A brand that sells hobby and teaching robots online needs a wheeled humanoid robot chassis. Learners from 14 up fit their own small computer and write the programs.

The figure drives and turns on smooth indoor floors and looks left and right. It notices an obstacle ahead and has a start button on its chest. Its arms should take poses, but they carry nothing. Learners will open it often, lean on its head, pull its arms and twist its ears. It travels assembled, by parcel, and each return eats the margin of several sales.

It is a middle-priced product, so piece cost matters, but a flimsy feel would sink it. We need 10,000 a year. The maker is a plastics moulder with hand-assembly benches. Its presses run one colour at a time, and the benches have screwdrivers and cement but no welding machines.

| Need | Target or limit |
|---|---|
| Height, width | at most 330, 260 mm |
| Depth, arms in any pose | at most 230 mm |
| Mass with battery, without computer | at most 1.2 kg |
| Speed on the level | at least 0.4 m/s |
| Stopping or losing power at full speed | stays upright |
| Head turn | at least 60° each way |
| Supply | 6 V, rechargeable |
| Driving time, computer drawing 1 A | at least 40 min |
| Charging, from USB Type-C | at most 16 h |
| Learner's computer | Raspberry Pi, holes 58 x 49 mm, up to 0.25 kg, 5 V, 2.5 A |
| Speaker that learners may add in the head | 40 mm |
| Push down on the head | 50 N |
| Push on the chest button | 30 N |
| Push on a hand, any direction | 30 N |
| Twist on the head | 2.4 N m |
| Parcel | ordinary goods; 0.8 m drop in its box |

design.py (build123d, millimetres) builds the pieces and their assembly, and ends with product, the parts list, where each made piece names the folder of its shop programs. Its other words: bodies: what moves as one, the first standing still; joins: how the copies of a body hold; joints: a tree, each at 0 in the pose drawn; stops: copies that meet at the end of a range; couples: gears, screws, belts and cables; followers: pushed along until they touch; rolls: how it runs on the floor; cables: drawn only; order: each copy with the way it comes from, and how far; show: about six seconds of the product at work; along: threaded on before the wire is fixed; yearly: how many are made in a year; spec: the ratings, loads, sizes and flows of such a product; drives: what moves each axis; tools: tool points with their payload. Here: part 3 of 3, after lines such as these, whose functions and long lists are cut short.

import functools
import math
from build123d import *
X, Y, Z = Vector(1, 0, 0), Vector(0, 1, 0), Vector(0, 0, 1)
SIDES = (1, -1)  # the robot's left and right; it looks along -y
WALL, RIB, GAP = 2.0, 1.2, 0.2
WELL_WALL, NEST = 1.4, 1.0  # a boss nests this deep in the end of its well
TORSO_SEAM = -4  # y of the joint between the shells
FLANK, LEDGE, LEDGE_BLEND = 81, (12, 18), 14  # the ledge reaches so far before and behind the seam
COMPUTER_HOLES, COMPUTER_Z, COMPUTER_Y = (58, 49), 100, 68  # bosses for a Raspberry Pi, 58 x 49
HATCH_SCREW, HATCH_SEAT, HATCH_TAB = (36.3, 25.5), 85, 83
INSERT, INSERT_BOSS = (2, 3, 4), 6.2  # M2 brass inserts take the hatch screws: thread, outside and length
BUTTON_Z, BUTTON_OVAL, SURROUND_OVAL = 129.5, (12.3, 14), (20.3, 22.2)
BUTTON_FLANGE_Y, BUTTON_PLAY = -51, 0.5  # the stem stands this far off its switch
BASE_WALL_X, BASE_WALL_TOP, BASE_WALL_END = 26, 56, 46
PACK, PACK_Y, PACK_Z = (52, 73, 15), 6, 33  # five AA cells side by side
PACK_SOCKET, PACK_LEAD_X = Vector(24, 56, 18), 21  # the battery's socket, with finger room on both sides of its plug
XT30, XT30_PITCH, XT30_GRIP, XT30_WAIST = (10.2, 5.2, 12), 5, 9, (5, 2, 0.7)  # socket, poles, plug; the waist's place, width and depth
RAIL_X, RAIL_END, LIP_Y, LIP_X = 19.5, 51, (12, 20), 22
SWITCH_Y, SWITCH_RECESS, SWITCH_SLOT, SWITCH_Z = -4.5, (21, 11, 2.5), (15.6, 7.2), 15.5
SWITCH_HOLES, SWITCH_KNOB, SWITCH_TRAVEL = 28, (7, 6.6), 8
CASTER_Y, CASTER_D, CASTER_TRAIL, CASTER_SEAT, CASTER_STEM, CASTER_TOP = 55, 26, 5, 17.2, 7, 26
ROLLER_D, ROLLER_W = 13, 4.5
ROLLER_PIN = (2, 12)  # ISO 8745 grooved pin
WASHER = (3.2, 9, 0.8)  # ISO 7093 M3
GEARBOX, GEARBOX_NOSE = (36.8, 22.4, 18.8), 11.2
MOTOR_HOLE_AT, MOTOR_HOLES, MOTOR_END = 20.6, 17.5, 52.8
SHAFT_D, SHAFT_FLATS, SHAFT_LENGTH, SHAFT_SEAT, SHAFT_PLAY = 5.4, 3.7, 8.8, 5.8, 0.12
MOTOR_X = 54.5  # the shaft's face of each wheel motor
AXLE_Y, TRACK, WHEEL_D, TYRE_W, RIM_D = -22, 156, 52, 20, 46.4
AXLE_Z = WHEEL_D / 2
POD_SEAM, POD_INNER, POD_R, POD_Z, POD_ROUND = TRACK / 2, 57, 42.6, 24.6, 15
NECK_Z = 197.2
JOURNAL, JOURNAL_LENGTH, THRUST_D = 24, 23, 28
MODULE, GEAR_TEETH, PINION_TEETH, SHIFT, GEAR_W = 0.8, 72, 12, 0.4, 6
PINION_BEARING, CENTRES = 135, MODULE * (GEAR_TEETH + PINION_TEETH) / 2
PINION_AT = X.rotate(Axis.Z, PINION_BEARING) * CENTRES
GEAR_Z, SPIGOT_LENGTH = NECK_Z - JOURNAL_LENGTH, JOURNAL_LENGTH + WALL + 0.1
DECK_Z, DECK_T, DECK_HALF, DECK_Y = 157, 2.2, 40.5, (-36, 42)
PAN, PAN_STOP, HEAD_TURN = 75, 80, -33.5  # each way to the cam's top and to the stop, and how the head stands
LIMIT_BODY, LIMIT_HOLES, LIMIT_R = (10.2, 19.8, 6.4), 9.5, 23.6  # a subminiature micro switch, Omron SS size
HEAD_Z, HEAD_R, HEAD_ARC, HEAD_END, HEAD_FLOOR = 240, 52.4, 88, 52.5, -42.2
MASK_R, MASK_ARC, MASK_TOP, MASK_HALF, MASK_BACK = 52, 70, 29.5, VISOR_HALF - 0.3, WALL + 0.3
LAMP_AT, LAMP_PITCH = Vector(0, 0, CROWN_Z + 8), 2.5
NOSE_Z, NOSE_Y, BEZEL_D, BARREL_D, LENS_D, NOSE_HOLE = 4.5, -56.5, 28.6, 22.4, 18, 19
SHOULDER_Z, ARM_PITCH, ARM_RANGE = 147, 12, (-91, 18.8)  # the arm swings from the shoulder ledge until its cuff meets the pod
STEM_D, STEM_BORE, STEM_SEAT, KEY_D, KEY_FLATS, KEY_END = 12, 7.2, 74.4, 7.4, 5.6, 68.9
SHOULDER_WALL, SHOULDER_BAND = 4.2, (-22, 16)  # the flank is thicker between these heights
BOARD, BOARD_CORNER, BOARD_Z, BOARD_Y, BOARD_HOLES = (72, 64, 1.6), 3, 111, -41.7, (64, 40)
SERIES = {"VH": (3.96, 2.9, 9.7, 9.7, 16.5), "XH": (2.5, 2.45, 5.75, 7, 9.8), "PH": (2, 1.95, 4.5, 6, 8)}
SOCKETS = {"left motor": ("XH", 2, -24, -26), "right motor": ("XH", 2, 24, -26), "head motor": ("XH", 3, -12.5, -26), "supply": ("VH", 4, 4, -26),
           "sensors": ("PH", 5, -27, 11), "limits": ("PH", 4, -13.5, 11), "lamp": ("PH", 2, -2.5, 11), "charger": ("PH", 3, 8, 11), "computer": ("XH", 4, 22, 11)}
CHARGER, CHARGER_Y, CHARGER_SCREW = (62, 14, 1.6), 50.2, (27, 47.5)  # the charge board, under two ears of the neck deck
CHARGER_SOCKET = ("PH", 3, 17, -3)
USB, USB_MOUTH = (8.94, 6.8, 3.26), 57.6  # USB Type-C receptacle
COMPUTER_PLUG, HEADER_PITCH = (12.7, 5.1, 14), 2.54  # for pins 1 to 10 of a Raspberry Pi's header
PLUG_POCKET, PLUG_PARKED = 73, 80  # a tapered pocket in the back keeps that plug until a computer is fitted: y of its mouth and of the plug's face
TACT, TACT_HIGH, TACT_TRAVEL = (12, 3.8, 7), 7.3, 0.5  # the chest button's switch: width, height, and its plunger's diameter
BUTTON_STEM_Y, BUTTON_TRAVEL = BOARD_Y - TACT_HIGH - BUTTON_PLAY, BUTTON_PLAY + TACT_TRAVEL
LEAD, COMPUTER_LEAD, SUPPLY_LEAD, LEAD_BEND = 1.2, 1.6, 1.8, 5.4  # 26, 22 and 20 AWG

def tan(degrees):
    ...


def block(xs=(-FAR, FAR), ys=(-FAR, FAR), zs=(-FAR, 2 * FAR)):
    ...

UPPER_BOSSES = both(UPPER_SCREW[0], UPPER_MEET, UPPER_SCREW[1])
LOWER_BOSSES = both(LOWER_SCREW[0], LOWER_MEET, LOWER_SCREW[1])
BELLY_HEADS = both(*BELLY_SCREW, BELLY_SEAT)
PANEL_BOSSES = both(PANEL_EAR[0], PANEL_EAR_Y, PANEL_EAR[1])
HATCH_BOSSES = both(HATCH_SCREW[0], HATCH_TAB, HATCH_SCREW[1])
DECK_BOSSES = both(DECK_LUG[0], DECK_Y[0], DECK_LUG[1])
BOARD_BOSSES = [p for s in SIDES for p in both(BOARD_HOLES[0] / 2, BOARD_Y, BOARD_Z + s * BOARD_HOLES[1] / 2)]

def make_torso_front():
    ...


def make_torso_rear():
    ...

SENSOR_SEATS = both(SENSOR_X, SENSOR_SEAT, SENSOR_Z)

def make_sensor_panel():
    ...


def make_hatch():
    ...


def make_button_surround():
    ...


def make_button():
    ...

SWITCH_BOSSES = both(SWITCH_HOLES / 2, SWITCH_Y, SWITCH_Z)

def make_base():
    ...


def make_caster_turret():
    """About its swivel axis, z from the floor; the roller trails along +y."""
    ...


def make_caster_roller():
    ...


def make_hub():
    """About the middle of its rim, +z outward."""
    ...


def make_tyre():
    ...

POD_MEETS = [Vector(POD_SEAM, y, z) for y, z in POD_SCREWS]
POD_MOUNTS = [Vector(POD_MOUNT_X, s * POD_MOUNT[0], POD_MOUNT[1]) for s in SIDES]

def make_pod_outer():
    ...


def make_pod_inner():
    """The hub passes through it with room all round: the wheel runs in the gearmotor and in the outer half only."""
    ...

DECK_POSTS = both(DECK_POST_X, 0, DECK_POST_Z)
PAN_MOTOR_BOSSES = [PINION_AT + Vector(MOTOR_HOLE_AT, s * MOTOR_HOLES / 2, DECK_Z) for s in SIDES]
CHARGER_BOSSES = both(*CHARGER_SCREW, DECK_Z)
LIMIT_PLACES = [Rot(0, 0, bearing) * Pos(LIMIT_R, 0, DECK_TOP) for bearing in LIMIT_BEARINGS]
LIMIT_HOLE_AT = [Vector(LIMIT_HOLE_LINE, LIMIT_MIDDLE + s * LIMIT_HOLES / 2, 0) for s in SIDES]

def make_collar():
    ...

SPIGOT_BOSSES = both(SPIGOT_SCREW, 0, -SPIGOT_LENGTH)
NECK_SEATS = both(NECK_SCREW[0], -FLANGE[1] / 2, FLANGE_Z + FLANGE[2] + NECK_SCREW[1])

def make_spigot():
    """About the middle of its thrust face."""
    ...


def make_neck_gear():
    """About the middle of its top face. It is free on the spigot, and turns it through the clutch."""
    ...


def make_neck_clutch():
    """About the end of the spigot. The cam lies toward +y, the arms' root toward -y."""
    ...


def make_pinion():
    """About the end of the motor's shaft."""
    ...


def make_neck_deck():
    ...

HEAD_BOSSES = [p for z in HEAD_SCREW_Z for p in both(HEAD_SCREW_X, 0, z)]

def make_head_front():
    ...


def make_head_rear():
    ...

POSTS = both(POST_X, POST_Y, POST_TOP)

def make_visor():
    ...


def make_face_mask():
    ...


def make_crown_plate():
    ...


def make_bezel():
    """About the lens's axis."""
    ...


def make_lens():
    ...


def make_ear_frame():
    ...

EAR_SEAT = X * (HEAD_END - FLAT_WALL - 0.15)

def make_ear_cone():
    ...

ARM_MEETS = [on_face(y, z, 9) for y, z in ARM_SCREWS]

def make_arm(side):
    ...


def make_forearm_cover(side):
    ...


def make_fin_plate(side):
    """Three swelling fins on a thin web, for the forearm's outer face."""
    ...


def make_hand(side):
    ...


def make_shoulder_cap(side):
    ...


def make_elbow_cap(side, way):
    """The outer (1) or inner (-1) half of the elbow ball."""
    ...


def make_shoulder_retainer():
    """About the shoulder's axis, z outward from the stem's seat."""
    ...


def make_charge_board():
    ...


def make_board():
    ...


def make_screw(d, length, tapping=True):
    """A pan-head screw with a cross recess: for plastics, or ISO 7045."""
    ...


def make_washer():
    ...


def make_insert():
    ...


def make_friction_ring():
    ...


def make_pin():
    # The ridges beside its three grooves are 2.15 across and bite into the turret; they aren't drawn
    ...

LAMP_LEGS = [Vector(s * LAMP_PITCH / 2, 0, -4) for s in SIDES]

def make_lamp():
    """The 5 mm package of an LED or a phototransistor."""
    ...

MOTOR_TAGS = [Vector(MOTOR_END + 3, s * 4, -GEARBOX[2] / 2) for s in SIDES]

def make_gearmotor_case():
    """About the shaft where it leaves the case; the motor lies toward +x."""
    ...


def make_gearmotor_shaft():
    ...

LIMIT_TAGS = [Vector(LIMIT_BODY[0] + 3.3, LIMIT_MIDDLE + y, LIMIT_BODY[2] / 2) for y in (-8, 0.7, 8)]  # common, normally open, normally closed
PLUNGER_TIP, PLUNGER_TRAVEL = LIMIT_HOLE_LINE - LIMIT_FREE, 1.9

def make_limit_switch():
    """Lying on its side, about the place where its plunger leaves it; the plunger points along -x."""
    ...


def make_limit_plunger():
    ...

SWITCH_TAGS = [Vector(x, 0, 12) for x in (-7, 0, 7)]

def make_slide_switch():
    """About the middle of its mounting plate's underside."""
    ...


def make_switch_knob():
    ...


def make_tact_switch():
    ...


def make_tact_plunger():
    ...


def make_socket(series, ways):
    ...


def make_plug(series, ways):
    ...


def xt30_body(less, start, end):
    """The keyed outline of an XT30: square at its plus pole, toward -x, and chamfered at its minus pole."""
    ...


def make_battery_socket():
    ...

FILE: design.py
def make_battery_plug():
    with BuildPart() as plug:
        add([xt30_body(0.69, sum(XT30_WAIST[:2]) + 0.7, XT30[2]), xt30_body(0, XT30[2], XT30[2] + XT30_GRIP)])
    return plug.part


def make_usb_socket():
    """About its mouth, on the board's face; it opens toward +y."""
    width, length, high = USB
    with BuildPart() as socket:
        with BuildSketch(Plane.XZ), Locations((0, high / 2)):
            RectangleRounded(width, high, 1.3)
        extrude(amount=length)
        with BuildSketch(Plane.XZ), Locations((0, high / 2)):
            RectangleRounded(8.34, 2.56, 1.1)
        extrude(amount=6.2, mode=Mode.SUBTRACT)
        add(block((-3.35, 3.35), (-length + 0.3, -1.75), (high / 2 - 0.35, high / 2 + 0.35)))
    return socket.part


def make_computer_plug():
    length, width, high = COMPUTER_PLUG
    with BuildPart() as plug:
        Box(length, width, high, align=(Align.CENTER, Align.CENTER, Align.MIN))
        with BuildSketch(), GridLocations(HEADER_PITCH, HEADER_PITCH, 5, 2):
            Rectangle(1, 1)
        extrude(amount=6, mode=Mode.SUBTRACT)
    return plug.part


def make_battery():
    with BuildPart() as pack:
        Box(*PACK, align=(Align.CENTER, Align.MIN, Align.MIN))
        fillet(pack.edges().filter_by(Axis.X), 5)
    return pack.part


# ================================================================ places
def at(point, way, x_dir=None):
    return Plane(origin=point, z_dir=way, x_dir=x_dir).location


HEAD = Pos(0, 0, HEAD_Z) * Rot(0, 0, HEAD_TURN)
NECK = Pos(0, 0, NECK_Z) * Rot(0, 0, HEAD_TURN)
ARM = Pos(0, TORSO_SEAM, SHOULDER_Z) * Rot(ARM_PITCH, 0, 0)
CASTER = Pos(0, CASTER_Y, 0)
BOARD_PLACE = at((0, BOARD_Y, BOARD_Z), Y, -X)
SWITCH_PLACE = Pos(0, SWITCH_Y, SWITCH_Z)
PAN_MOTOR = Pos(PINION_AT + Z * DECK_Z)
PINION_TURN = Rot(0, 0, PINION_BEARING + 180 + 180 / PINION_TEETH + (PINION_BEARING - HEAD_TURN) % (360 / GEAR_TEETH) * GEAR_TEETH / PINION_TEETH)
WHEEL_MOTORS = [at((s * MOTOR_X, AXLE_Y, AXLE_Z), s * X, Y) for s in SIDES]
WHEELS = [at((s * POD_SEAM, AXLE_Y, AXLE_Z), s * X, Y) for s in SIDES]
PODS = [Pos(0, AXLE_Y, 0) * Rot(0, 0, turn) for turn in (0, 180)]
EARS = [HEAD * Rot(0, 0, turn) for turn in (0, 180)]
RETAINERS = [ARM * at((s * STEM_SEAT, 0, 0), s * X, -Y) for s in SIDES]
SENSORS = [at(p + Y, -Y, X) for p in SENSOR_SEATS]
LAMP = HEAD * Pos(LAMP_AT)
PACK_PLUG = at(PACK_SOCKET, Y, X)
CHARGER_PLACE = Pos(0, CHARGER_Y, DECK_Z - CHARGER[2])
# Each socket's place and kind
PORTS = {name: (BOARD_PLACE * Pos(x, y, BOARD[2]), (series, ways)) for name, (series, ways, x, y) in SOCKETS.items()}
PORTS["charge board"] = (CHARGER_PLACE * Pos(*CHARGER_SOCKET[2:], 0) * Rot(0, 180, 0), CHARGER_SOCKET[:2])
HEADER = at((0, PLUG_PARKED, COMPUTER_Z), -Y, X)
TACT_PLACE = at((0, BOARD_Y, BUTTON_Z), -Y, X)


def way_of(place, way):
    return (place * Pos(way)).position - place.position


def spot(place, point):
    return (place * Pos(point)).position


def fitted(make, *ports):
    return [PORTS[name][0] * make(*PORTS[name][1]) for name in ports]


if __name__ == "__main__":
    short_screw, long_screw, stem_screw, crown_screw, motor_screw = (make_screw(2.6, length) for length in (8, 10, 16, 20, 25))
    small_screw, small_long_screw, hatch_screw = make_screw(2.2, 6.5), make_screw(2.2, 13), make_screw(INSERT[0], 6, False)
    washer, lamp, insert = make_washer(), make_lamp(), make_insert()
    case, shaft, hub, tyre = make_gearmotor_case(), make_gearmotor_shaft(), make_hub(), make_tyre()
    pod_inner, pod_outer, ear_frame, ear_cone = make_pod_inner(), make_pod_outer(), make_ear_frame(), make_ear_cone()
    limit_switch, limit_plunger, retainer, friction_ring = make_limit_switch(), make_limit_plunger(), make_shoulder_retainer(), make_friction_ring()
    ear_washers = [ear * at(EAR_SEAT, -X) for ear in EARS]
    caster_washer = CASTER * Pos(0, 0, CASTER_TOP + 0.3)
    assembly = Compound(children=[
        make_torso_front(),  # Torso front-1
        make_torso_rear(),  # Torso rear-1
        make_base(),  # Base-1
        make_sensor_panel(),  # Sensor panel-1
        make_hatch(),  # Hatch-1
        make_button_surround(),  # Button surround-1
        Pos(0, 0, BUTTON_Z) * make_button(),  # Chest button-1
        SENSORS[0] * lamp,  # Infrared LED-1
        SENSORS[1] * lamp,  # Phototransistor-1
        BOARD_PLACE * make_board(),  # Driver board-1
        TACT_PLACE * make_tact_switch(),  # Chest switch-1
        TACT_PLACE * make_tact_plunger(),  # Chest switch plunger-1
        *fitted(make_socket, "left motor", "right motor"),  # Wheel motor socket
        *fitted(make_plug, "left motor", "right motor"),  # Wheel motor plug
        *fitted(make_socket, "head motor"),  # Head motor socket
        *fitted(make_plug, "head motor"),  # Head motor plug
        *fitted(make_socket, "supply"),  # Supply socket
        *fitted(make_plug, "supply"),  # Supply plug
        *fitted(make_socket, "sensors"),  # Sensor socket
        *fitted(make_plug, "sensors"),  # Sensor plug
        *fitted(make_socket, "limits"),  # Limit socket
        *fitted(make_plug, "limits"),  # Limit plug
        *fitted(make_socket, "lamp"),  # Lamp socket
        *fitted(make_plug, "lamp"),  # Lamp plug
        *fitted(make_socket, "charger", "charge board"),  # Charge socket
        *fitted(make_plug, "charger", "charge board"),  # Charge plug
        *fitted(make_socket, "computer"),  # Computer socket
        *fitted(make_plug, "computer"),  # Computer plug
        HEADER * make_computer_plug(),  # Header plug-1
        CHARGER_PLACE * make_charge_board(),  # Charge board-1
        Pos(0, USB_MOUTH, DECK_Z) * make_usb_socket(),  # USB socket-1
        Pos(0, PACK_Y, PACK_Z) * make_battery(),  # Battery pack-1
        PACK_PLUG * make_battery_socket(),  # Battery socket-1
        PACK_PLUG * make_battery_plug(),  # Battery plug-1
        SWITCH_PLACE * make_slide_switch(),  # Power switch-1
        SWITCH_PLACE * Pos(-SWITCH_TRAVEL / 2, 0, 0) * make_switch_knob(),  # Power switch knob-1
        CASTER * make_caster_turret(),  # Caster turret-1
        CASTER * at((0, CASTER_TRAIL, ROLLER_D / 2), X) * make_caster_roller(),  # Caster roller-1
        CASTER * at((-ROLLER_PIN[1] / 2, CASTER_TRAIL, ROLLER_D / 2), X) * make_pin(),  # Caster pin-1
        *[place * washer for place in (caster_washer, *ear_washers)],  # Washer
        *[place * Pos(0, 0, WASHER[2]) * short_screw for place in (caster_washer, *ear_washers)],  # Stub screw
        *[place * case for place in (*WHEEL_MOTORS, PAN_MOTOR)],  # Gearmotor
        *[place * shaft for place in (*WHEEL_MOTORS, PAN_MOTOR * PINION_TURN)],  # Gearmotor shaft
        *[place * hub for place in WHEELS],  # Hub
        *[place * tyre for place in WHEELS],  # Tyre
        *[place * pod_inner for place in PODS],  # Pod inner
        *[place * pod_outer for place in PODS],  # Pod outer
        make_collar(),  # Collar-1
        NECK * make_spigot(),  # Neck spigot-1
        NECK * Pos(0, 0, -JOURNAL_LENGTH) * make_neck_gear(),  # Neck gear-1

        NECK * Pos(0, 0, -SPIGOT_LENGTH) * make_neck_clutch(),  # Neck clutch-1
        PAN_MOTOR * PINION_TURN * Pos(0, 0, SHAFT_LENGTH) * make_pinion(),  # Pinion-1
        make_neck_deck(),  # Neck deck-1
        *[place * limit_switch for place in LIMIT_PLACES],  # Head switch
        *[place * limit_plunger for place in LIMIT_PLACES],  # Head switch plunger
        HEAD * make_head_front(),  # Head front-1
        HEAD * make_head_rear(),  # Head rear-1
        HEAD * make_visor(),  # Visor-1
        HEAD * make_face_mask(),  # Face mask-1
        HEAD * make_crown_plate(),  # Crown plate-1
        LAMP * lamp,  # Dome LED-1
        HEAD * Pos(0, 0, NOSE_Z) * make_bezel(),  # Nose bezel-1
        HEAD * at((0, NOSE_Y + 2.3, NOSE_Z), -Y) * make_lens(),  # Lens-1
        *[place * ear_frame for place in EARS],  # Ear frame
        *[place * ear_cone for place in EARS],  # Ear cone
        ARM * make_arm(1),  # Left arm-1
        ARM * make_arm(-1),  # Right arm-1
        ARM * make_forearm_cover(1),  # Left forearm cover-1
        ARM * make_forearm_cover(-1),  # Right forearm cover-1
        ARM * make_fin_plate(1),  # Left fin plate-1
        ARM * make_fin_plate(-1),  # Right fin plate-1
        ARM * make_hand(1),  # Left hand-1
        ARM * make_hand(-1),  # Right hand-1
        ARM * make_shoulder_cap(1),  # Left shoulder ball-1
        ARM * make_shoulder_cap(-1),  # Right shoulder ball-1
        ARM * make_elbow_cap(1, 1),  # Left outer elbow cap-1
        ARM * make_elbow_cap(-1, 1),  # Right outer elbow cap-1
        ARM * make_elbow_cap(1, -1),  # Left inner elbow cap-1
        ARM * make_elbow_cap(-1, -1),  # Right inner elbow cap-1
        *[place * retainer for place in RETAINERS],  # Shoulder retainer
        *[place * Pos(0, 0, (FLANK - SHOULDER_WALL - STEM_SEAT) / 2) * friction_ring for place in RETAINERS],  # Friction ring
        *[place * Pos(0, 0, WALL) * stem_screw for place in RETAINERS],  # Shoulder screw
        *[ARM * at((s * (p.X - 1.6), p.Y, p.Z), -s * X) * small_screw for s in SIDES for p in ARM_MEETS],  # Forearm screw
        *[at(p + Y * WALL, Y) * long_screw for p in UPPER_BOSSES],  # Upper torso screw
        *[at(p + Y * WALL, Y) * short_screw for p in LOWER_BOSSES],  # Lower torso screw
        *[at(p, -Z) * short_screw for p in BELLY_HEADS],  # Belly screw
        *[at(p + Y * WALL, Y) * short_screw for p in PANEL_BOSSES],  # Panel screw
        *[at(p + Y * BOARD[2], Y) * short_screw for p in BOARD_BOSSES],  # Board screw
        *[at(p, Y) * insert for p in HATCH_BOSSES],  # Hatch insert
        *[at((p.X, HATCH_SEAT, p.Z), Y) * hatch_screw for p in HATCH_BOSSES],  # Hatch screw
        *[at(p + Z * 0.8, Z) * small_screw for p in SWITCH_BOSSES],  # Power switch screw
        *[place * Pos(MOTOR_HOLE_AT, s * MOTOR_HOLES / 2, 0) * motor_screw for place in WHEEL_MOTORS for s in SIDES],  # Wheel motor screw
        *[at(p - Z * GEARBOX[2], -Z) * motor_screw for p in PAN_MOTOR_BOSSES],  # Head motor screw
        *[place * Pos(0, 0, SHAFT_LENGTH + WALL) * small_screw for place in (*WHEEL_MOTORS, PAN_MOTOR)],  # Shaft screw
        *[place * at(p + X * WALL, X) * long_screw for place in PODS for p in POD_MOUNTS],  # Pod mounting screw
        *[place * at(p + X * (NEST + WALL), X) * short_screw for place in PODS for p in POD_MEETS],  # Pod screw
        *[NECK * at(p - Z * WALL, -Z) * short_screw for p in SPIGOT_BOSSES],  # Clutch screw
        *[at(p - Z * WALL, -Z) * long_screw for p in DECK_POSTS],  # Deck screw
        *[at(p + Y * WALL, Y) * long_screw for p in DECK_BOSSES],  # Deck lug screw
        *[at(p - Z * CHARGER[2], -Z) * short_screw for p in CHARGER_BOSSES],  # Charge board screw
        *[NECK * at(p + Y * WALL, Y) * long_screw for p in NECK_SEATS],  # Neck screw
        *[place * Pos(LIMIT_HOLE_AT[1] + Z * LIMIT_BODY[2]) * small_long_screw for place in LIMIT_PLACES],  # Head switch screw
        *[HEAD * at(p + Y * (WALL + (WALL if p.Z > 0 else NEST)), Y) * long_screw for p in HEAD_BOSSES],  # Head screw
        *[HEAD * at((p.X, p.Y, MASK_TOP - WALL), -Z) * crown_screw for p in POSTS],  # Visor screw
    ])


# ================================================================ product
def made(material, finish, *names):
    return {name: {"folder": name.lower().replace(" ", "_"), "material": material, "finish": finish} for name in names}


def bought(what, *names, **more):
    return {name: {"bought": what, **more} for name in names}


def handed(*names):
    return [f"{hand} {name}" for name in names for hand in ("Left", "Right")]


def copies(name, *numbers):
    return [f"{name}-{n}" for n in numbers]


def put(names, way, travel=40):
    return {"put": [names] if isinstance(names, str) else names, "from": list(way), "travel": travel}


def arm_copies(hand, n):
    parts = ("arm", "forearm cover", "fin plate", "hand", "shoulder ball", "outer elbow cap", "inner elbow cap")
    return [f"{hand} {part}-1" for part in parts] + [f"Shoulder retainer-{n}", f"Friction ring-{n}", f"Shoulder screw-{n}"] + copies("Forearm screw", 2 * n - 1, 2 * n)


def arm_group(hand, n, out):
    return {"group": f"{hand} arm", "steps": [
        {"put": [f"{hand} arm-1"]}, put(f"{hand} hand-1", out),
        {"group": f"{hand} cover", "steps": [{"put": [f"{hand} forearm cover-1"]}, put(f"{hand} fin plate-1", out)]}, put(f"@{hand} cover", out),
        put(copies("Forearm screw", 2 * n - 1, 2 * n), -out), put(f"{hand} inner elbow cap-1", -out), put(f"{hand} outer elbow cap-1", out)]}


def arm_steps(hand, n, out):
    """The stem goes through its eye, and its screw is driven from outside, before the ball covers it."""
    return [arm_group(hand, n, out), put(f"@{hand} arm", out), put(f"Friction ring-{n}", -out, 20), put(f"Shoulder retainer-{n}", -out, 20),
            put(f"Shoulder screw-{n}", out), put(f"{hand} shoulder ball-1", out)]


def pod_steps(n, out):
    return [put(f"Pod inner-{n}", out, 60), put(copies("Pod mounting screw", 2 * n - 1, 2 * n), out),
            {"group": f"wheel {n}", "steps": [{"put": [f"Hub-{n}"]}, put(f"Tyre-{n}", out)]}, put(f"@wheel {n}", out, 50), put(f"Shaft screw-{n}", out, 50),
            put(f"Pod outer-{n}", out), put(copies("Pod screw", 3 * n - 2, 3 * n - 1, 3 * n), out)]


def ear_group(n, out):
    return {"group": f"ear {n}", "steps": [{"put": [f"Ear cone-{n}"]}, put(f"Ear frame-{n}", out), put(f"Washer-{n + 1}", -out), put(f"Stub screw-{n + 1}", -out)]}


def hinge(name, on, moves, point, axis, **more):
    return {"name": name, "type": "hinge", "on": on, "moves": moves, "at": list(point), "axis": list(axis), **more}


def slide(name, moves, point, axis, travel, **more):
    return {"name": name, "type": "slide", "on": "torso", "moves": moves, "at": list(point), "axis": list(axis), "range": [0, travel], **more}


WHITE, BLUE = "white plastic", "#4f9be0 plastic"
GEARMOTOR = "geared DC motor, TT type, 6 V, 1:80, 180 rpm"
HEAD_BACK, HEAD_LEFT = way_of(HEAD, Y), way_of(HEAD, X)
SHOULDER = Vector(0, TORSO_SEAM, SHOULDER_Z)
PAN_RATIO, PAN_RANGE = GEAR_TEETH // PINION_TEETH, [-PAN_STOP - HEAD_TURN, PAN_STOP - HEAD_TURN]
# N m and degrees a second at the gearmotor's shaft. It stalls at 0.12 N m and 1.2 A, but its driver limits it to 0.8 A.
MOTOR_RATED, MOTOR_PEAK, MOTOR_SPEED = 0.04, 0.08, 1080
# The copies of sockets and plugs are named by what they serve.
CONNECTORS = {"left motor": ("Wheel motor", 1), "right motor": ("Wheel motor", 2), "head motor": ("Head motor", 1), "supply": ("Supply", 1), "sensors": ("Sensor", 1),
              "limits": ("Limit", 1), "lamp": ("Lamp", 1), "charger": ("Charge", 1), "computer": ("Computer", 1), "charge board": ("Charge", 2)}
AMPS = {"VH": 10, "XH": 3, "PH": 2}


def connectors(half, ports=SOCKETS):
    return ["{} {half}-{}".format(*CONNECTORS[name], half=half) for name in ports]


def lead(d, colour, *corners, in_head=0):
    """A wire from one terminal to another, by way of rounded corners. Its first points may turn with the head."""
    points = [Vector(p) for p in corners]
    ways = [(b - a).normalized() for a, b in zip(points, points[1:])]
    through = [(points[0], ways[0])]
    for corner, before, after in zip(points[1:], ways, ways[1:]):
        reach = LEAD_BEND * tan(before.get_angle(after) / 2)
        through += [(corner - before * reach, before), (corner + after * reach, after)]
    through.append((points[-1], ways[-1]))
    return {"d": d, "finish": f"{colour} plastic", "through": [["head" if k < in_head else "torso", list(p), list(way)] for k, (p, way) in enumerate(through)]}


def plug_pole(port, pole):
    """Where a wire leaves its plug; the poles count from 0."""
    place, (series, ways) = PORTS[port]
    return spot(place, ((pole - (ways - 1) / 2) * SERIES[series][0], 0, SERIES[series][4]))


def into(port, pole, y, *heights):
    """The end of a wire's way to the driver board: at that y behind its pole, by those heights, and straight in."""
    end = plug_pole(port, pole)
    return [*(Vector(end.X, y, z) for z in (*heights, end.Z)), end]


def pair(k):
    """The first or the second wire of every pair."""
    colour, leads = ("red", "black")[k], []
    for n, (hand, motor, limit, sensor) in enumerate(zip(("left", "right"), WHEEL_MOTORS, LIMIT_PLACES, SENSORS)):
        tag = spot(motor, MOTOR_TAGS[k])
        rise = tag + Y * (7 + (AXLE_Z - tag.Z) / 4)
        leads.append(lead(LEAD, colour, tag, rise, (rise.X, rise.Y, 62 + rise.Y - tag.Y), *into(f"{hand} motor", k, -12)))
        tag = spot(limit, LIMIT_TAGS[2 * k])
        out, over = tag + way_of(limit, X) * 2.5, DECK_Y[0] - 7.5
        leads.append(lead(LEAD, colour, tag, out, (out.X, over, tag.Z), (out.X, over, DECK_Z - 10), *into("limits", 2 * n + k, -24, DECK_Z - 10)))
        leg = spot(sensor, LAMP_LEGS[k])
        leads.append(lead(LEAD, colour, leg, (leg.X, -6, leg.Z), *into("sensors", 3 * n + k, -6)))
    pin = PACK_SOCKET + X * (k - 0.5) * XT30_PITCH
    cell, end = Vector(PACK_LEAD_X + (k - 0.5) * XT30_PITCH, PACK_Y + PACK[1], PACK_Z + PACK[2] / 2), pin + Y * (XT30[2] + XT30_GRIP)
    leads.append(lead(SUPPLY_LEAD, colour, cell, cell + Y * 6, end + Y * 6, end))
    channel = Vector(RAIL_X + 2.9 + 2.2 * k, BASE_WALL_END + 2, pin.Z)  # between a rail and the wall
    leads.append(lead(SUPPLY_LEAD, colour, pin, pin - Y * 2, channel, (channel.X, -14, pin.Z), (channel.X, -14, 50), *into("supply", 1 - k, -14, 70)))
    tag = spot(SWITCH_PLACE, SWITCH_TAGS[2 - k])
    leads.append(lead(SUPPLY_LEAD, "red", tag, tag + Z * 6, *into("supply", 2 + k, -17, tag.Z + 6)))
    tag = spot(PAN_MOTOR, MOTOR_TAGS[1 - k])
    leads.append(lead(LEAD, colour, tag, tag + X * 6, tag + X * 6 - Z * 40, *into("head motor", 2 * k, -18)))
    leg = spot(LAMP, LAMP_LEGS[k])
    slack = [leg - Z * 20, leg - Z * 38 + HEAD_BACK * 16, leg - Z * 56]
    leads.append(lead(LEAD, colour, leg, *slack, (leg.X, leg.Y, DECK_Z - 9), *into("lamp", k, -18), in_head=7))
    start = plug_pole("charge board", 2 * k)
    leads.append(lead(LEAD, colour, start, start - Z * 17, *into("charger", 2 * k, -12)))
    for pole, along in ((k, 2 - 2 * k), (2 + k, -1 - k)):  # 5 V and ground to pins 2 and 6, the serial pair to pins 8 and 10
        pin = spot(HEADER, (along * HEADER_PITCH, -HEADER_PITCH / 2, COMPUTER_PLUG[2]))  # seen from the wires, the even row lies left of the way the pins count
        slack = [pin - Y * 8, Vector(pin.X, 25, 70), Vector(plug_pole("computer", pole).X, 0, 70)]  # a loop that lets the back come off
        leads.append(lead(COMPUTER_LEAD, ("red", "black", "yellow", "green")[pole], pin, *slack, *into("computer", pole, -15)))
    return leads


product = {
    "name": "Wheeled humanoid robot chassis",
    "yearly": 10000,
    "pieces": {
        **made("ABS", WHITE, "Torso front", "Torso rear", "Base", "Button surround", "Pod inner", "Pod outer", "Neck deck", "Head front", "Head rear", "Ear frame",
               *handed("arm", "forearm cover", "hand")),
        **made("ABS", BLUE, "Sensor panel", "Hatch", "Chest button", "Collar", "Nose bezel", *handed("fin plate", "shoulder ball", "outer elbow cap", "inner elbow cap")),
        **made("ABS", "black plastic", "Face mask", "Crown plate"),
        **made("PC", "clear #0028c8 plastic", "Visor"),
        **made("PC", "translucent #d8262c plastic", "Ear cone"),
        **made("acrylic", "#303234 plastic", "Lens"),
        **made("acetal (POM)", WHITE, "Hub", "Neck spigot", "Neck gear", "Neck clutch", "Caster roller", "Shoulder retainer"),
        **made("acetal (POM)", "dark grey plastic", "Caster turret"),
        **made("PA6", WHITE, "Pinion"),
        **made("TPE", "#3cb0e0 rubber", "Tyre"),
        **made("FR4", "green", "Driver board", "Charge board"),
        **bought(GEARMOTOR, "Gearmotor", finish="yellow plastic", grams=28),
        **bought(GEARMOTOR, "Gearmotor shaft", finish=WHITE, material="acetal (POM)", grams=2),
        **bought("micro switch, subminiature, changeover, 0.5 N, 30 V 0.1 A", "Head switch", finish="black plastic", grams=1.5),
        **bought("micro switch, subminiature, changeover, 0.5 N, 30 V 0.1 A", "Head switch plunger", finish="red plastic", grams=0.1),
        **bought("slide switch 28 V 6 A", "Power switch", finish="zinc steel", grams=5),
        **bought("slide switch 28 V 6 A", "Power switch knob", finish=WHITE, grams=0.5),
        **bought("tactile push switch 12 x 12 x 7.3, 12 V 50 mA", "Chest switch", "Chest switch plunger", finish="black plastic", grams=0.5),
        **{f"{CONNECTORS[name][0]} {half}": {"bought": f"JST {series} {half}, {ways} ways, {AMPS[series]} A", "finish": "#f0ead8 plastic", "material": "PA6"}
           for name, (series, ways, *_) in SOCKETS.items() for half in ("socket", "plug")},
        **bought("XT30 socket, keyed, 15 A", "Battery socket", finish="yellow plastic", material="PA6", grams=1),
        **bought("XT30 plug, keyed, 15 A", "Battery plug", finish="yellow plastic", material="PA6", grams=1),
        **bought("crimp plug for a 2.54 mm pin header, 2 x 5 ways, 3 A", "Header plug", finish="black plastic", material="PA6"),
        **bought("USB Type-C socket, 6 pins, 5 V 3 A", "USB socket", finish="stainless steel", grams=0.7),
        **bought("NiMH battery pack 6 V 1800 mAh, five AA cells with a PTC fuse", "Battery pack", finish="green plastic", grams=130),
        **bought("LED 5", "Infrared LED", "Dome LED", finish="clear"),
        **bought("phototransistor, 5 mm", "Phototransistor", finish="#301010 plastic", grams=0.3),
        **bought("grooved pin ISO 8745 2 x 12", "Caster pin", finish="zinc steel", material="mild steel S235", grams=0.3),
        **bought("ORING 12x3", "Friction ring"),
        **bought("wide washer ISO 7093 M3", "Washer", finish="zinc steel", material="mild steel S235", grams=0.35),
        **bought("TAPPING 2.6x8", "Stub screw", "Lower torso screw", "Belly screw", "Panel screw", "Board screw", "Pod screw", "Clutch screw", "Charge board screw"),
        **bought("TAPPING 2.6x10", "Upper torso screw", "Pod mounting screw", "Deck screw", "Deck lug screw", "Neck screw", "Head screw"),
        **bought("TAPPING 2.6x16", "Shoulder screw"),
        **bought("TAPPING 2.6x20", "Visor screw"),
        **bought("TAPPING 2.6x25", "Wheel motor screw", "Head motor screw"),
        **bought("TAPPING 2.2x6.5", "Forearm screw", "Power switch screw", "Shaft screw"),
        **bought("ISO7045 M2x6", "Hatch screw"),
        **bought("INSERT M2x4", "Hatch insert"),
        **bought("TAPPING 2.2x13", "Head switch screw"),
    },
    "bodies": {
        "torso": ["Torso front-1"],
        "left wheel": ["Hub-1", "Tyre-1", "Gearmotor shaft-1", "Shaft screw-1"],
        "right wheel": ["Hub-2", "Tyre-2", "Gearmotor shaft-2", "Shaft screw-2"],
        "caster": ["Caster turret-1", "Caster pin-1", "Washer-1", "Stub screw-1"],
        "roller": ["Caster roller-1"],
        "pinion": ["Pinion-1", "Gearmotor shaft-3", "Shaft screw-3"],
        # The gear turns with the head, except while a hand forces it and the clutch slips
        "head": ["Neck spigot-1", "Neck gear-1", "Neck clutch-1", "Head front-1", "Head rear-1", "Visor-1", "Face mask-1", "Crown plate-1", "Dome LED-1", "Nose bezel-1", "Lens-1",
                 *copies("Clutch screw", 1, 2), *copies("Neck screw", 1, 2), *copies("Ear frame", 1, 2), *copies("Ear cone", 1, 2), *copies("Washer", 2, 3), *copies("Stub screw", 2, 3),
                 *copies("Head screw", 1, 2, 3, 4), *copies("Visor screw", 1, 2)],
        "left arm": arm_copies("Left", 1),
        "right arm": arm_copies("Right", 2),
        "button": ["Chest button-1"],
        "chest plunger": ["Chest switch plunger-1"],
        "power knob": ["Power switch knob-1"],
        "left plunger": ["Head switch plunger-1"],
        "right plunger": ["Head switch plunger-2"],
    },
    "joins": [
        ["Button surround-1", "Torso front-1", "glue"], ["Infrared LED-1", "Sensor panel-1", "glue"], ["Phototransistor-1", "Sensor panel-1", "glue"],
        ["Chest switch-1", "Driver board-1", "solder"], *[[socket, "Driver board-1", "solder"] for socket in connectors("socket")],
        ["USB socket-1", "Charge board-1", "solder"], ["Charge socket-2", "Charge board-1", "solder"],
        *[[plug, socket, "press"] for plug, socket in zip(connectors("plug", PORTS), connectors("socket", PORTS))],
        *[[insert, "Torso rear-1", "press"] for insert in copies("Hatch insert", 1, 2)],  # pressed in hot
        ["Battery socket-1", "Base-1", "glue"], ["Battery plug-1", "Battery socket-1", "press"],  # every plug is held by its contacts and latching ribs
        ["Header plug-1", "Torso rear-1", "press"], ["Caster pin-1", "Caster turret-1", "press"],
        ["Tyre-1", "Hub-1", "press"], ["Tyre-2", "Hub-2", "press"],  # stretched over the hub's ridge and keyed by six lugs
        ["Dome LED-1", "Crown plate-1", "glue"], ["Nose bezel-1", "Head front-1", "glue"], ["Lens-1", "Nose bezel-1", "glue"],
        ["Ear frame-1", "Ear cone-1", "glue"], ["Ear frame-2", "Ear cone-2", "glue"],
        *[[f"{hand} fin plate-1", f"{hand} forearm cover-1", "glue"] for hand in ("Left", "Right")],
        *[[f"{hand} {cap}-1", f"{hand} arm-1", "glue"] for hand in ("Left", "Right") for cap in ("shoulder ball", "outer elbow cap", "inner elbow cap")],
    ],
    "joints": [
        hinge("left wheel", "torso", "left wheel", WHEELS[0].position, X),
        hinge("right wheel", "torso", "right wheel", WHEELS[1].position, X),
        # The caster's stem, the neck's journal and gears and the shoulders' rings are greased at assembly.
        # So are the clutch's nubs and all the gear's notches, with a silicone grease with PTFE, before the clutch goes on: dry, it binds.
        hinge("caster swivel", "torso", "caster", (0, CASTER_Y, CASTER_SEAT), Z),
        hinge("caster roll", "caster", "roller", (0, CASTER_Y + CASTER_TRAIL, ROLLER_D / 2), X),
        hinge("head pan", "torso", "head", NECK.position, Z, range=PAN_RANGE),
        hinge("head motor", "torso", "pinion", PAN_MOTOR.position, Z),
        hinge("left shoulder", "torso", "left arm", SHOULDER + X * FLANK, X, range=list(ARM_RANGE), holds_by=["Friction ring-1", "Torso front-1"]),
        hinge("right shoulder", "torso", "right arm", SHOULDER - X * FLANK, X, range=list(ARM_RANGE), holds_by=["Friction ring-2", "Torso front-1"]),
        slide("chest button", "button", (0, BUTTON_FLANGE_Y, BUTTON_Z), Y, BUTTON_TRAVEL),
        slide("chest switch", "chest plunger", TACT_PLACE.position, Y, TACT_TRAVEL),
        slide("power", "power knob", SWITCH_PLACE.position, X, SWITCH_TRAVEL, holds_by=["Power switch knob-1", "Power switch-1"]),
        *[slide(f"{hand} limit", f"{hand} plunger", spot(place, Z * LIMIT_BODY[2] / 2), way_of(place, X), PLUNGER_TRAVEL) for hand, place in zip(("left", "right"), LIMIT_PLACES)],
    ],
    "stops": [
        *[{"joint": f"{hand.lower()} shoulder", "at": ARM_RANGE[0], "between": [f"{hand} inner elbow cap-1", "Torso front-1"]} for hand in ("Left", "Right")],
        *[{"joint": f"{hand.lower()} shoulder", "at": ARM_RANGE[1], "between": [f"{hand} arm-1", f"Pod outer-{n}"]} for n, hand in ((1, "Left"), (2, "Right"))],
        *[{"joint": "head pan", "at": end, "between": ["Head front-1", "Collar-1"]} for end in PAN_RANGE],
        {"joint": "chest button", "at": 0, "between": ["Chest button-1", "Button surround-1"]},
        {"joint": "chest button", "at": BUTTON_TRAVEL, "between": ["Chest button-1", "Chest switch plunger-1"]},
        {"joint": "chest switch", "at": TACT_TRAVEL, "between": ["Chest switch plunger-1", "Chest switch-1"]},
        *[{"joint": "power", "at": end, "between": ["Power switch knob-1", "Power switch-1"]} for end in (0, SWITCH_TRAVEL)],
    ],
    "couples": [{"follows": "head motor", "drive": "head pan", "ratio": -PAN_RATIO, "between": ["Pinion-1", "Neck gear-1"]}],
    "followers": [
        *[{"joint": f"{hand} limit", "between": [f"Head switch plunger-{n}", "Neck clutch-1"], "toward": -1} for n, hand in ((1, "left"), (2, "right"))],
        {"joint": "chest switch", "between": ["Chest switch plunger-1", "Chest button-1"], "toward": -1},
    ],
    "drives": [
        *[{"joint": f"{hand} wheel", "by": [f"Gearmotor-{n}", f"Gearmotor shaft-{n}"], "rated": MOTOR_RATED, "peak": MOTOR_PEAK, "speed": MOTOR_SPEED} for n, hand in ((1, "left"), (2, "right"))],
        {"joint": "head pan", "by": ["Gearmotor-3", "Gearmotor shaft-3"], "rated": 0.2, "peak": 0.4, "speed": MOTOR_SPEED / PAN_RATIO},
    ],
    "tools": [{"on": "Torso rear-1", "at": [0, COMPUTER_Y - 10, COMPUTER_Z], "payload_kg": 0.25}],  # the buyer's computer
    "rolls": {"along": [0, -1, 0], "wheels": [["left wheel", "Tyre-1"], ["right wheel", "Tyre-2"], ["caster roll", "Caster roller-1"]]},
    # Pack rail, 6 V (5.3 to 7.2) from the NiMH pack: 1.3 A running and 1 A for the computer; 4.9 A with all motors at their limit and the
    # computer at 2.5 A. It runs on 20 AWG wires (7 A), an XT30 and a JST VH (10 A) through a MOSFET that blocks a reversed pack, a resettable
    # fuse (holds 5 A) and the power switch (6 A), which cuts the drives and the computer. The controller U2 switches all off under 5.3 V.
    # 5 V, 2.5 A for the computer from the converter U6, on 22 AWG wires and a JST XH (3 A), with the serial pair of U2.
    # 3.3 V, 20 mA from the regulator U1, for U2, the drivers' reference and the pull-ups of the inputs.
    # Charging, switch on or off: USB Type-C, 5 V 0.4 A; the charge board gives the pack a steady 0.18 A (a tenth of its capacity, 14 hours).
    # Wheel motors and head motor: a DRV8231A each (U3 to U5), with dead time, thermal cut-out and a limit of 0.8 A, on 26 AWG (2.2 A) and JST XH.
    # U2 reads each motor's current and cuts it after half a second at the limit. The bridges coast at rest and on a reset, and U2 ramps
    # the wheels at 1.2 m/s2, half of what lifts the caster.
    # Head switches (normally closed, so a loose plug reads as a limit): inputs of U2.
    # Infrared and dome LED, 20 mA each: Q2 and Q3. Switches, lamps and charger have 26 AWG wires and JST PH plugs (2 A).
    # The dome lamp's pair runs through the hollow neck.
    "cables": pair(0) + pair(1),
    # Each part comes with its leads; the dome lamp's plug is fed down the neck as the face goes on
    "order": [
        {"put": ["Base-1"]}, put("Battery socket-1", Z, 50),
        put(["Power switch-1", "Power switch knob-1"], Z, 50), put(copies("Power switch screw", 1, 2), Z, 50),
        {"group": "caster", "steps": [{"put": ["Caster turret-1"]}, put("Caster roller-1", -Z), put("Caster pin-1", X)]},
        put("@caster", -Z), put("Washer-1", Z), put("Stub screw-1", Z),
        put(["Gearmotor-1", "Gearmotor shaft-1"], X), put(copies("Wheel motor screw", 1, 2), X),
        put(["Gearmotor-2", "Gearmotor shaft-2"], -X), put(copies("Wheel motor screw", 3, 4), -X),
        {"group": "front", "steps": [
            {"put": ["Torso front-1"]}, put("Button surround-1", Y, 70), put("Chest button-1", Y, 70),
            {"group": "panel", "steps": [{"put": ["Sensor panel-1"]}, put(["Infrared LED-1", "Phototransistor-1"], Y)]},
            put("@panel", Y, 70), put(copies("Panel screw", 1, 2), Y, 70),
            {"group": "board", "steps": [{"put": ["Driver board-1"]}, put(connectors("socket"), Y), put(["Chest switch-1", "Chest switch plunger-1"], -Y)]},
            put("@board", Y, 60), put(copies("Board screw", 1, 2, 3, 4), Y, 60)]},
        put("@front", -Y, 90), put(copies("Belly screw", 1, 2), -Z),
        *arm_steps("Left", 1, X), *arm_steps("Right", 2, -X),
        {"group": "neck", "steps": [
            {"put": ["Collar-1"]}, put("Neck spigot-1", Z), put("Neck gear-1", -Z), put("Neck clutch-1", -Z), put(copies("Clutch screw", 1, 2), -Z),
            {"group": "deck", "steps": [
                {"put": ["Neck deck-1"]}, put(["Gearmotor-3", "Gearmotor shaft-3"], -Z), put(copies("Head motor screw", 1, 2), -Z), put("Pinion-1", Z), put("Shaft screw-3", Z),
                *[put([f"Head switch-{n}", f"Head switch plunger-{n}"], Z) for n in (1, 2)], put(copies("Head switch screw", 1, 2), Z),
                {"group": "charger", "steps": [{"put": ["Charge board-1"]}, put("USB socket-1", Z), put("Charge socket-2", -Z), put("Charge plug-2", -Z)]},
                put("@charger", -Z), put(copies("Charge board screw", 1, 2), -Z)]},
            put("@deck", -Z), put(copies("Deck screw", 1, 2), -Z)]},
        put("@neck", Y, 60), put(copies("Deck lug screw", 1, 2), Y, 90),
        *pod_steps(1, X), *pod_steps(2, -X),
        {"group": "face", "steps": [
            {"put": ["Head front-1"]}, put("Nose bezel-1", -HEAD_BACK), put("Lens-1", -HEAD_BACK),
            {"group": "crown", "steps": [
                {"put": ["Visor-1"]}, {"group": "lamp", "steps": [{"put": ["Crown plate-1"]}, put("Dome LED-1", -Z)]}, put("@lamp", -Z, 60),
                put("Face mask-1", -Z, 60), put(copies("Visor screw", 1, 2), -Z, 60)]},
            put("@crown", Z, 60), ear_group(1, HEAD_LEFT), put("@ear 1", HEAD_BACK, 90), ear_group(2, -HEAD_LEFT), put("@ear 2", HEAD_BACK, 90)]},
        put("@face", -HEAD_BACK, 90), put(copies("Neck screw", 1, 2), HEAD_BACK, 70),
        put("Head rear-1", HEAD_BACK, 70), put(copies("Head screw", 1, 2, 3, 4), HEAD_BACK, 70),
        put(connectors("plug"), Y, 50),
        {"group": "back", "steps": [{"put": ["Torso rear-1"]}, put(copies("Hatch insert", 1, 2), Y), put("Header plug-1", -Y)]},
        put("@back", Y, 100), put(copies("Upper torso screw", 1, 2) + copies("Lower torso screw", 1, 2), Y, 110),
        put("Battery pack-1", Y, 100), put("Battery plug-1", Y), put("Hatch-1", Y), put(copies("Hatch screw", 1, 2), Y),
    ],
    "show": [
        {"move": {"power": SWITCH_TRAVEL}, "seconds": 0.3}, {"move": {"chest button": BUTTON_TRAVEL}, "seconds": 0.2}, {"light": True, "seconds": 0.2},
        {"move": {"chest button": 0, "head pan": -HEAD_TURN}, "seconds": 0.5}, {"move": {"roll": 160}, "seconds": 1.2},
        {"move": {"head pan": PAN - HEAD_TURN, "left shoulder": ARM_RANGE[0]}, "seconds": 1},
        {"move": {"head pan": -PAN - HEAD_TURN, "left shoulder": 0, "right shoulder": ARM_RANGE[0]}, "seconds": 1.4},
        {"move": {"roll": 0, "head pan": 0, "right shoulder": 0}, "seconds": 1.4},
    ],
    "spec": {"grams": 1035, "size": [230, None, 300], "volts": 6, "loads": [
        {"on": "Visor-1", "newtons": 50, "way": [0, 0, -1]}, {"on": "Chest button-1", "newtons": 30, "way": [0, 1, 0]},
        {"joint": "left shoulder", "newtons": 30}, {"joint": "head pan", "newton_metres": 2.4}]},  # a hand on the head, the button, an arm and an ear
}
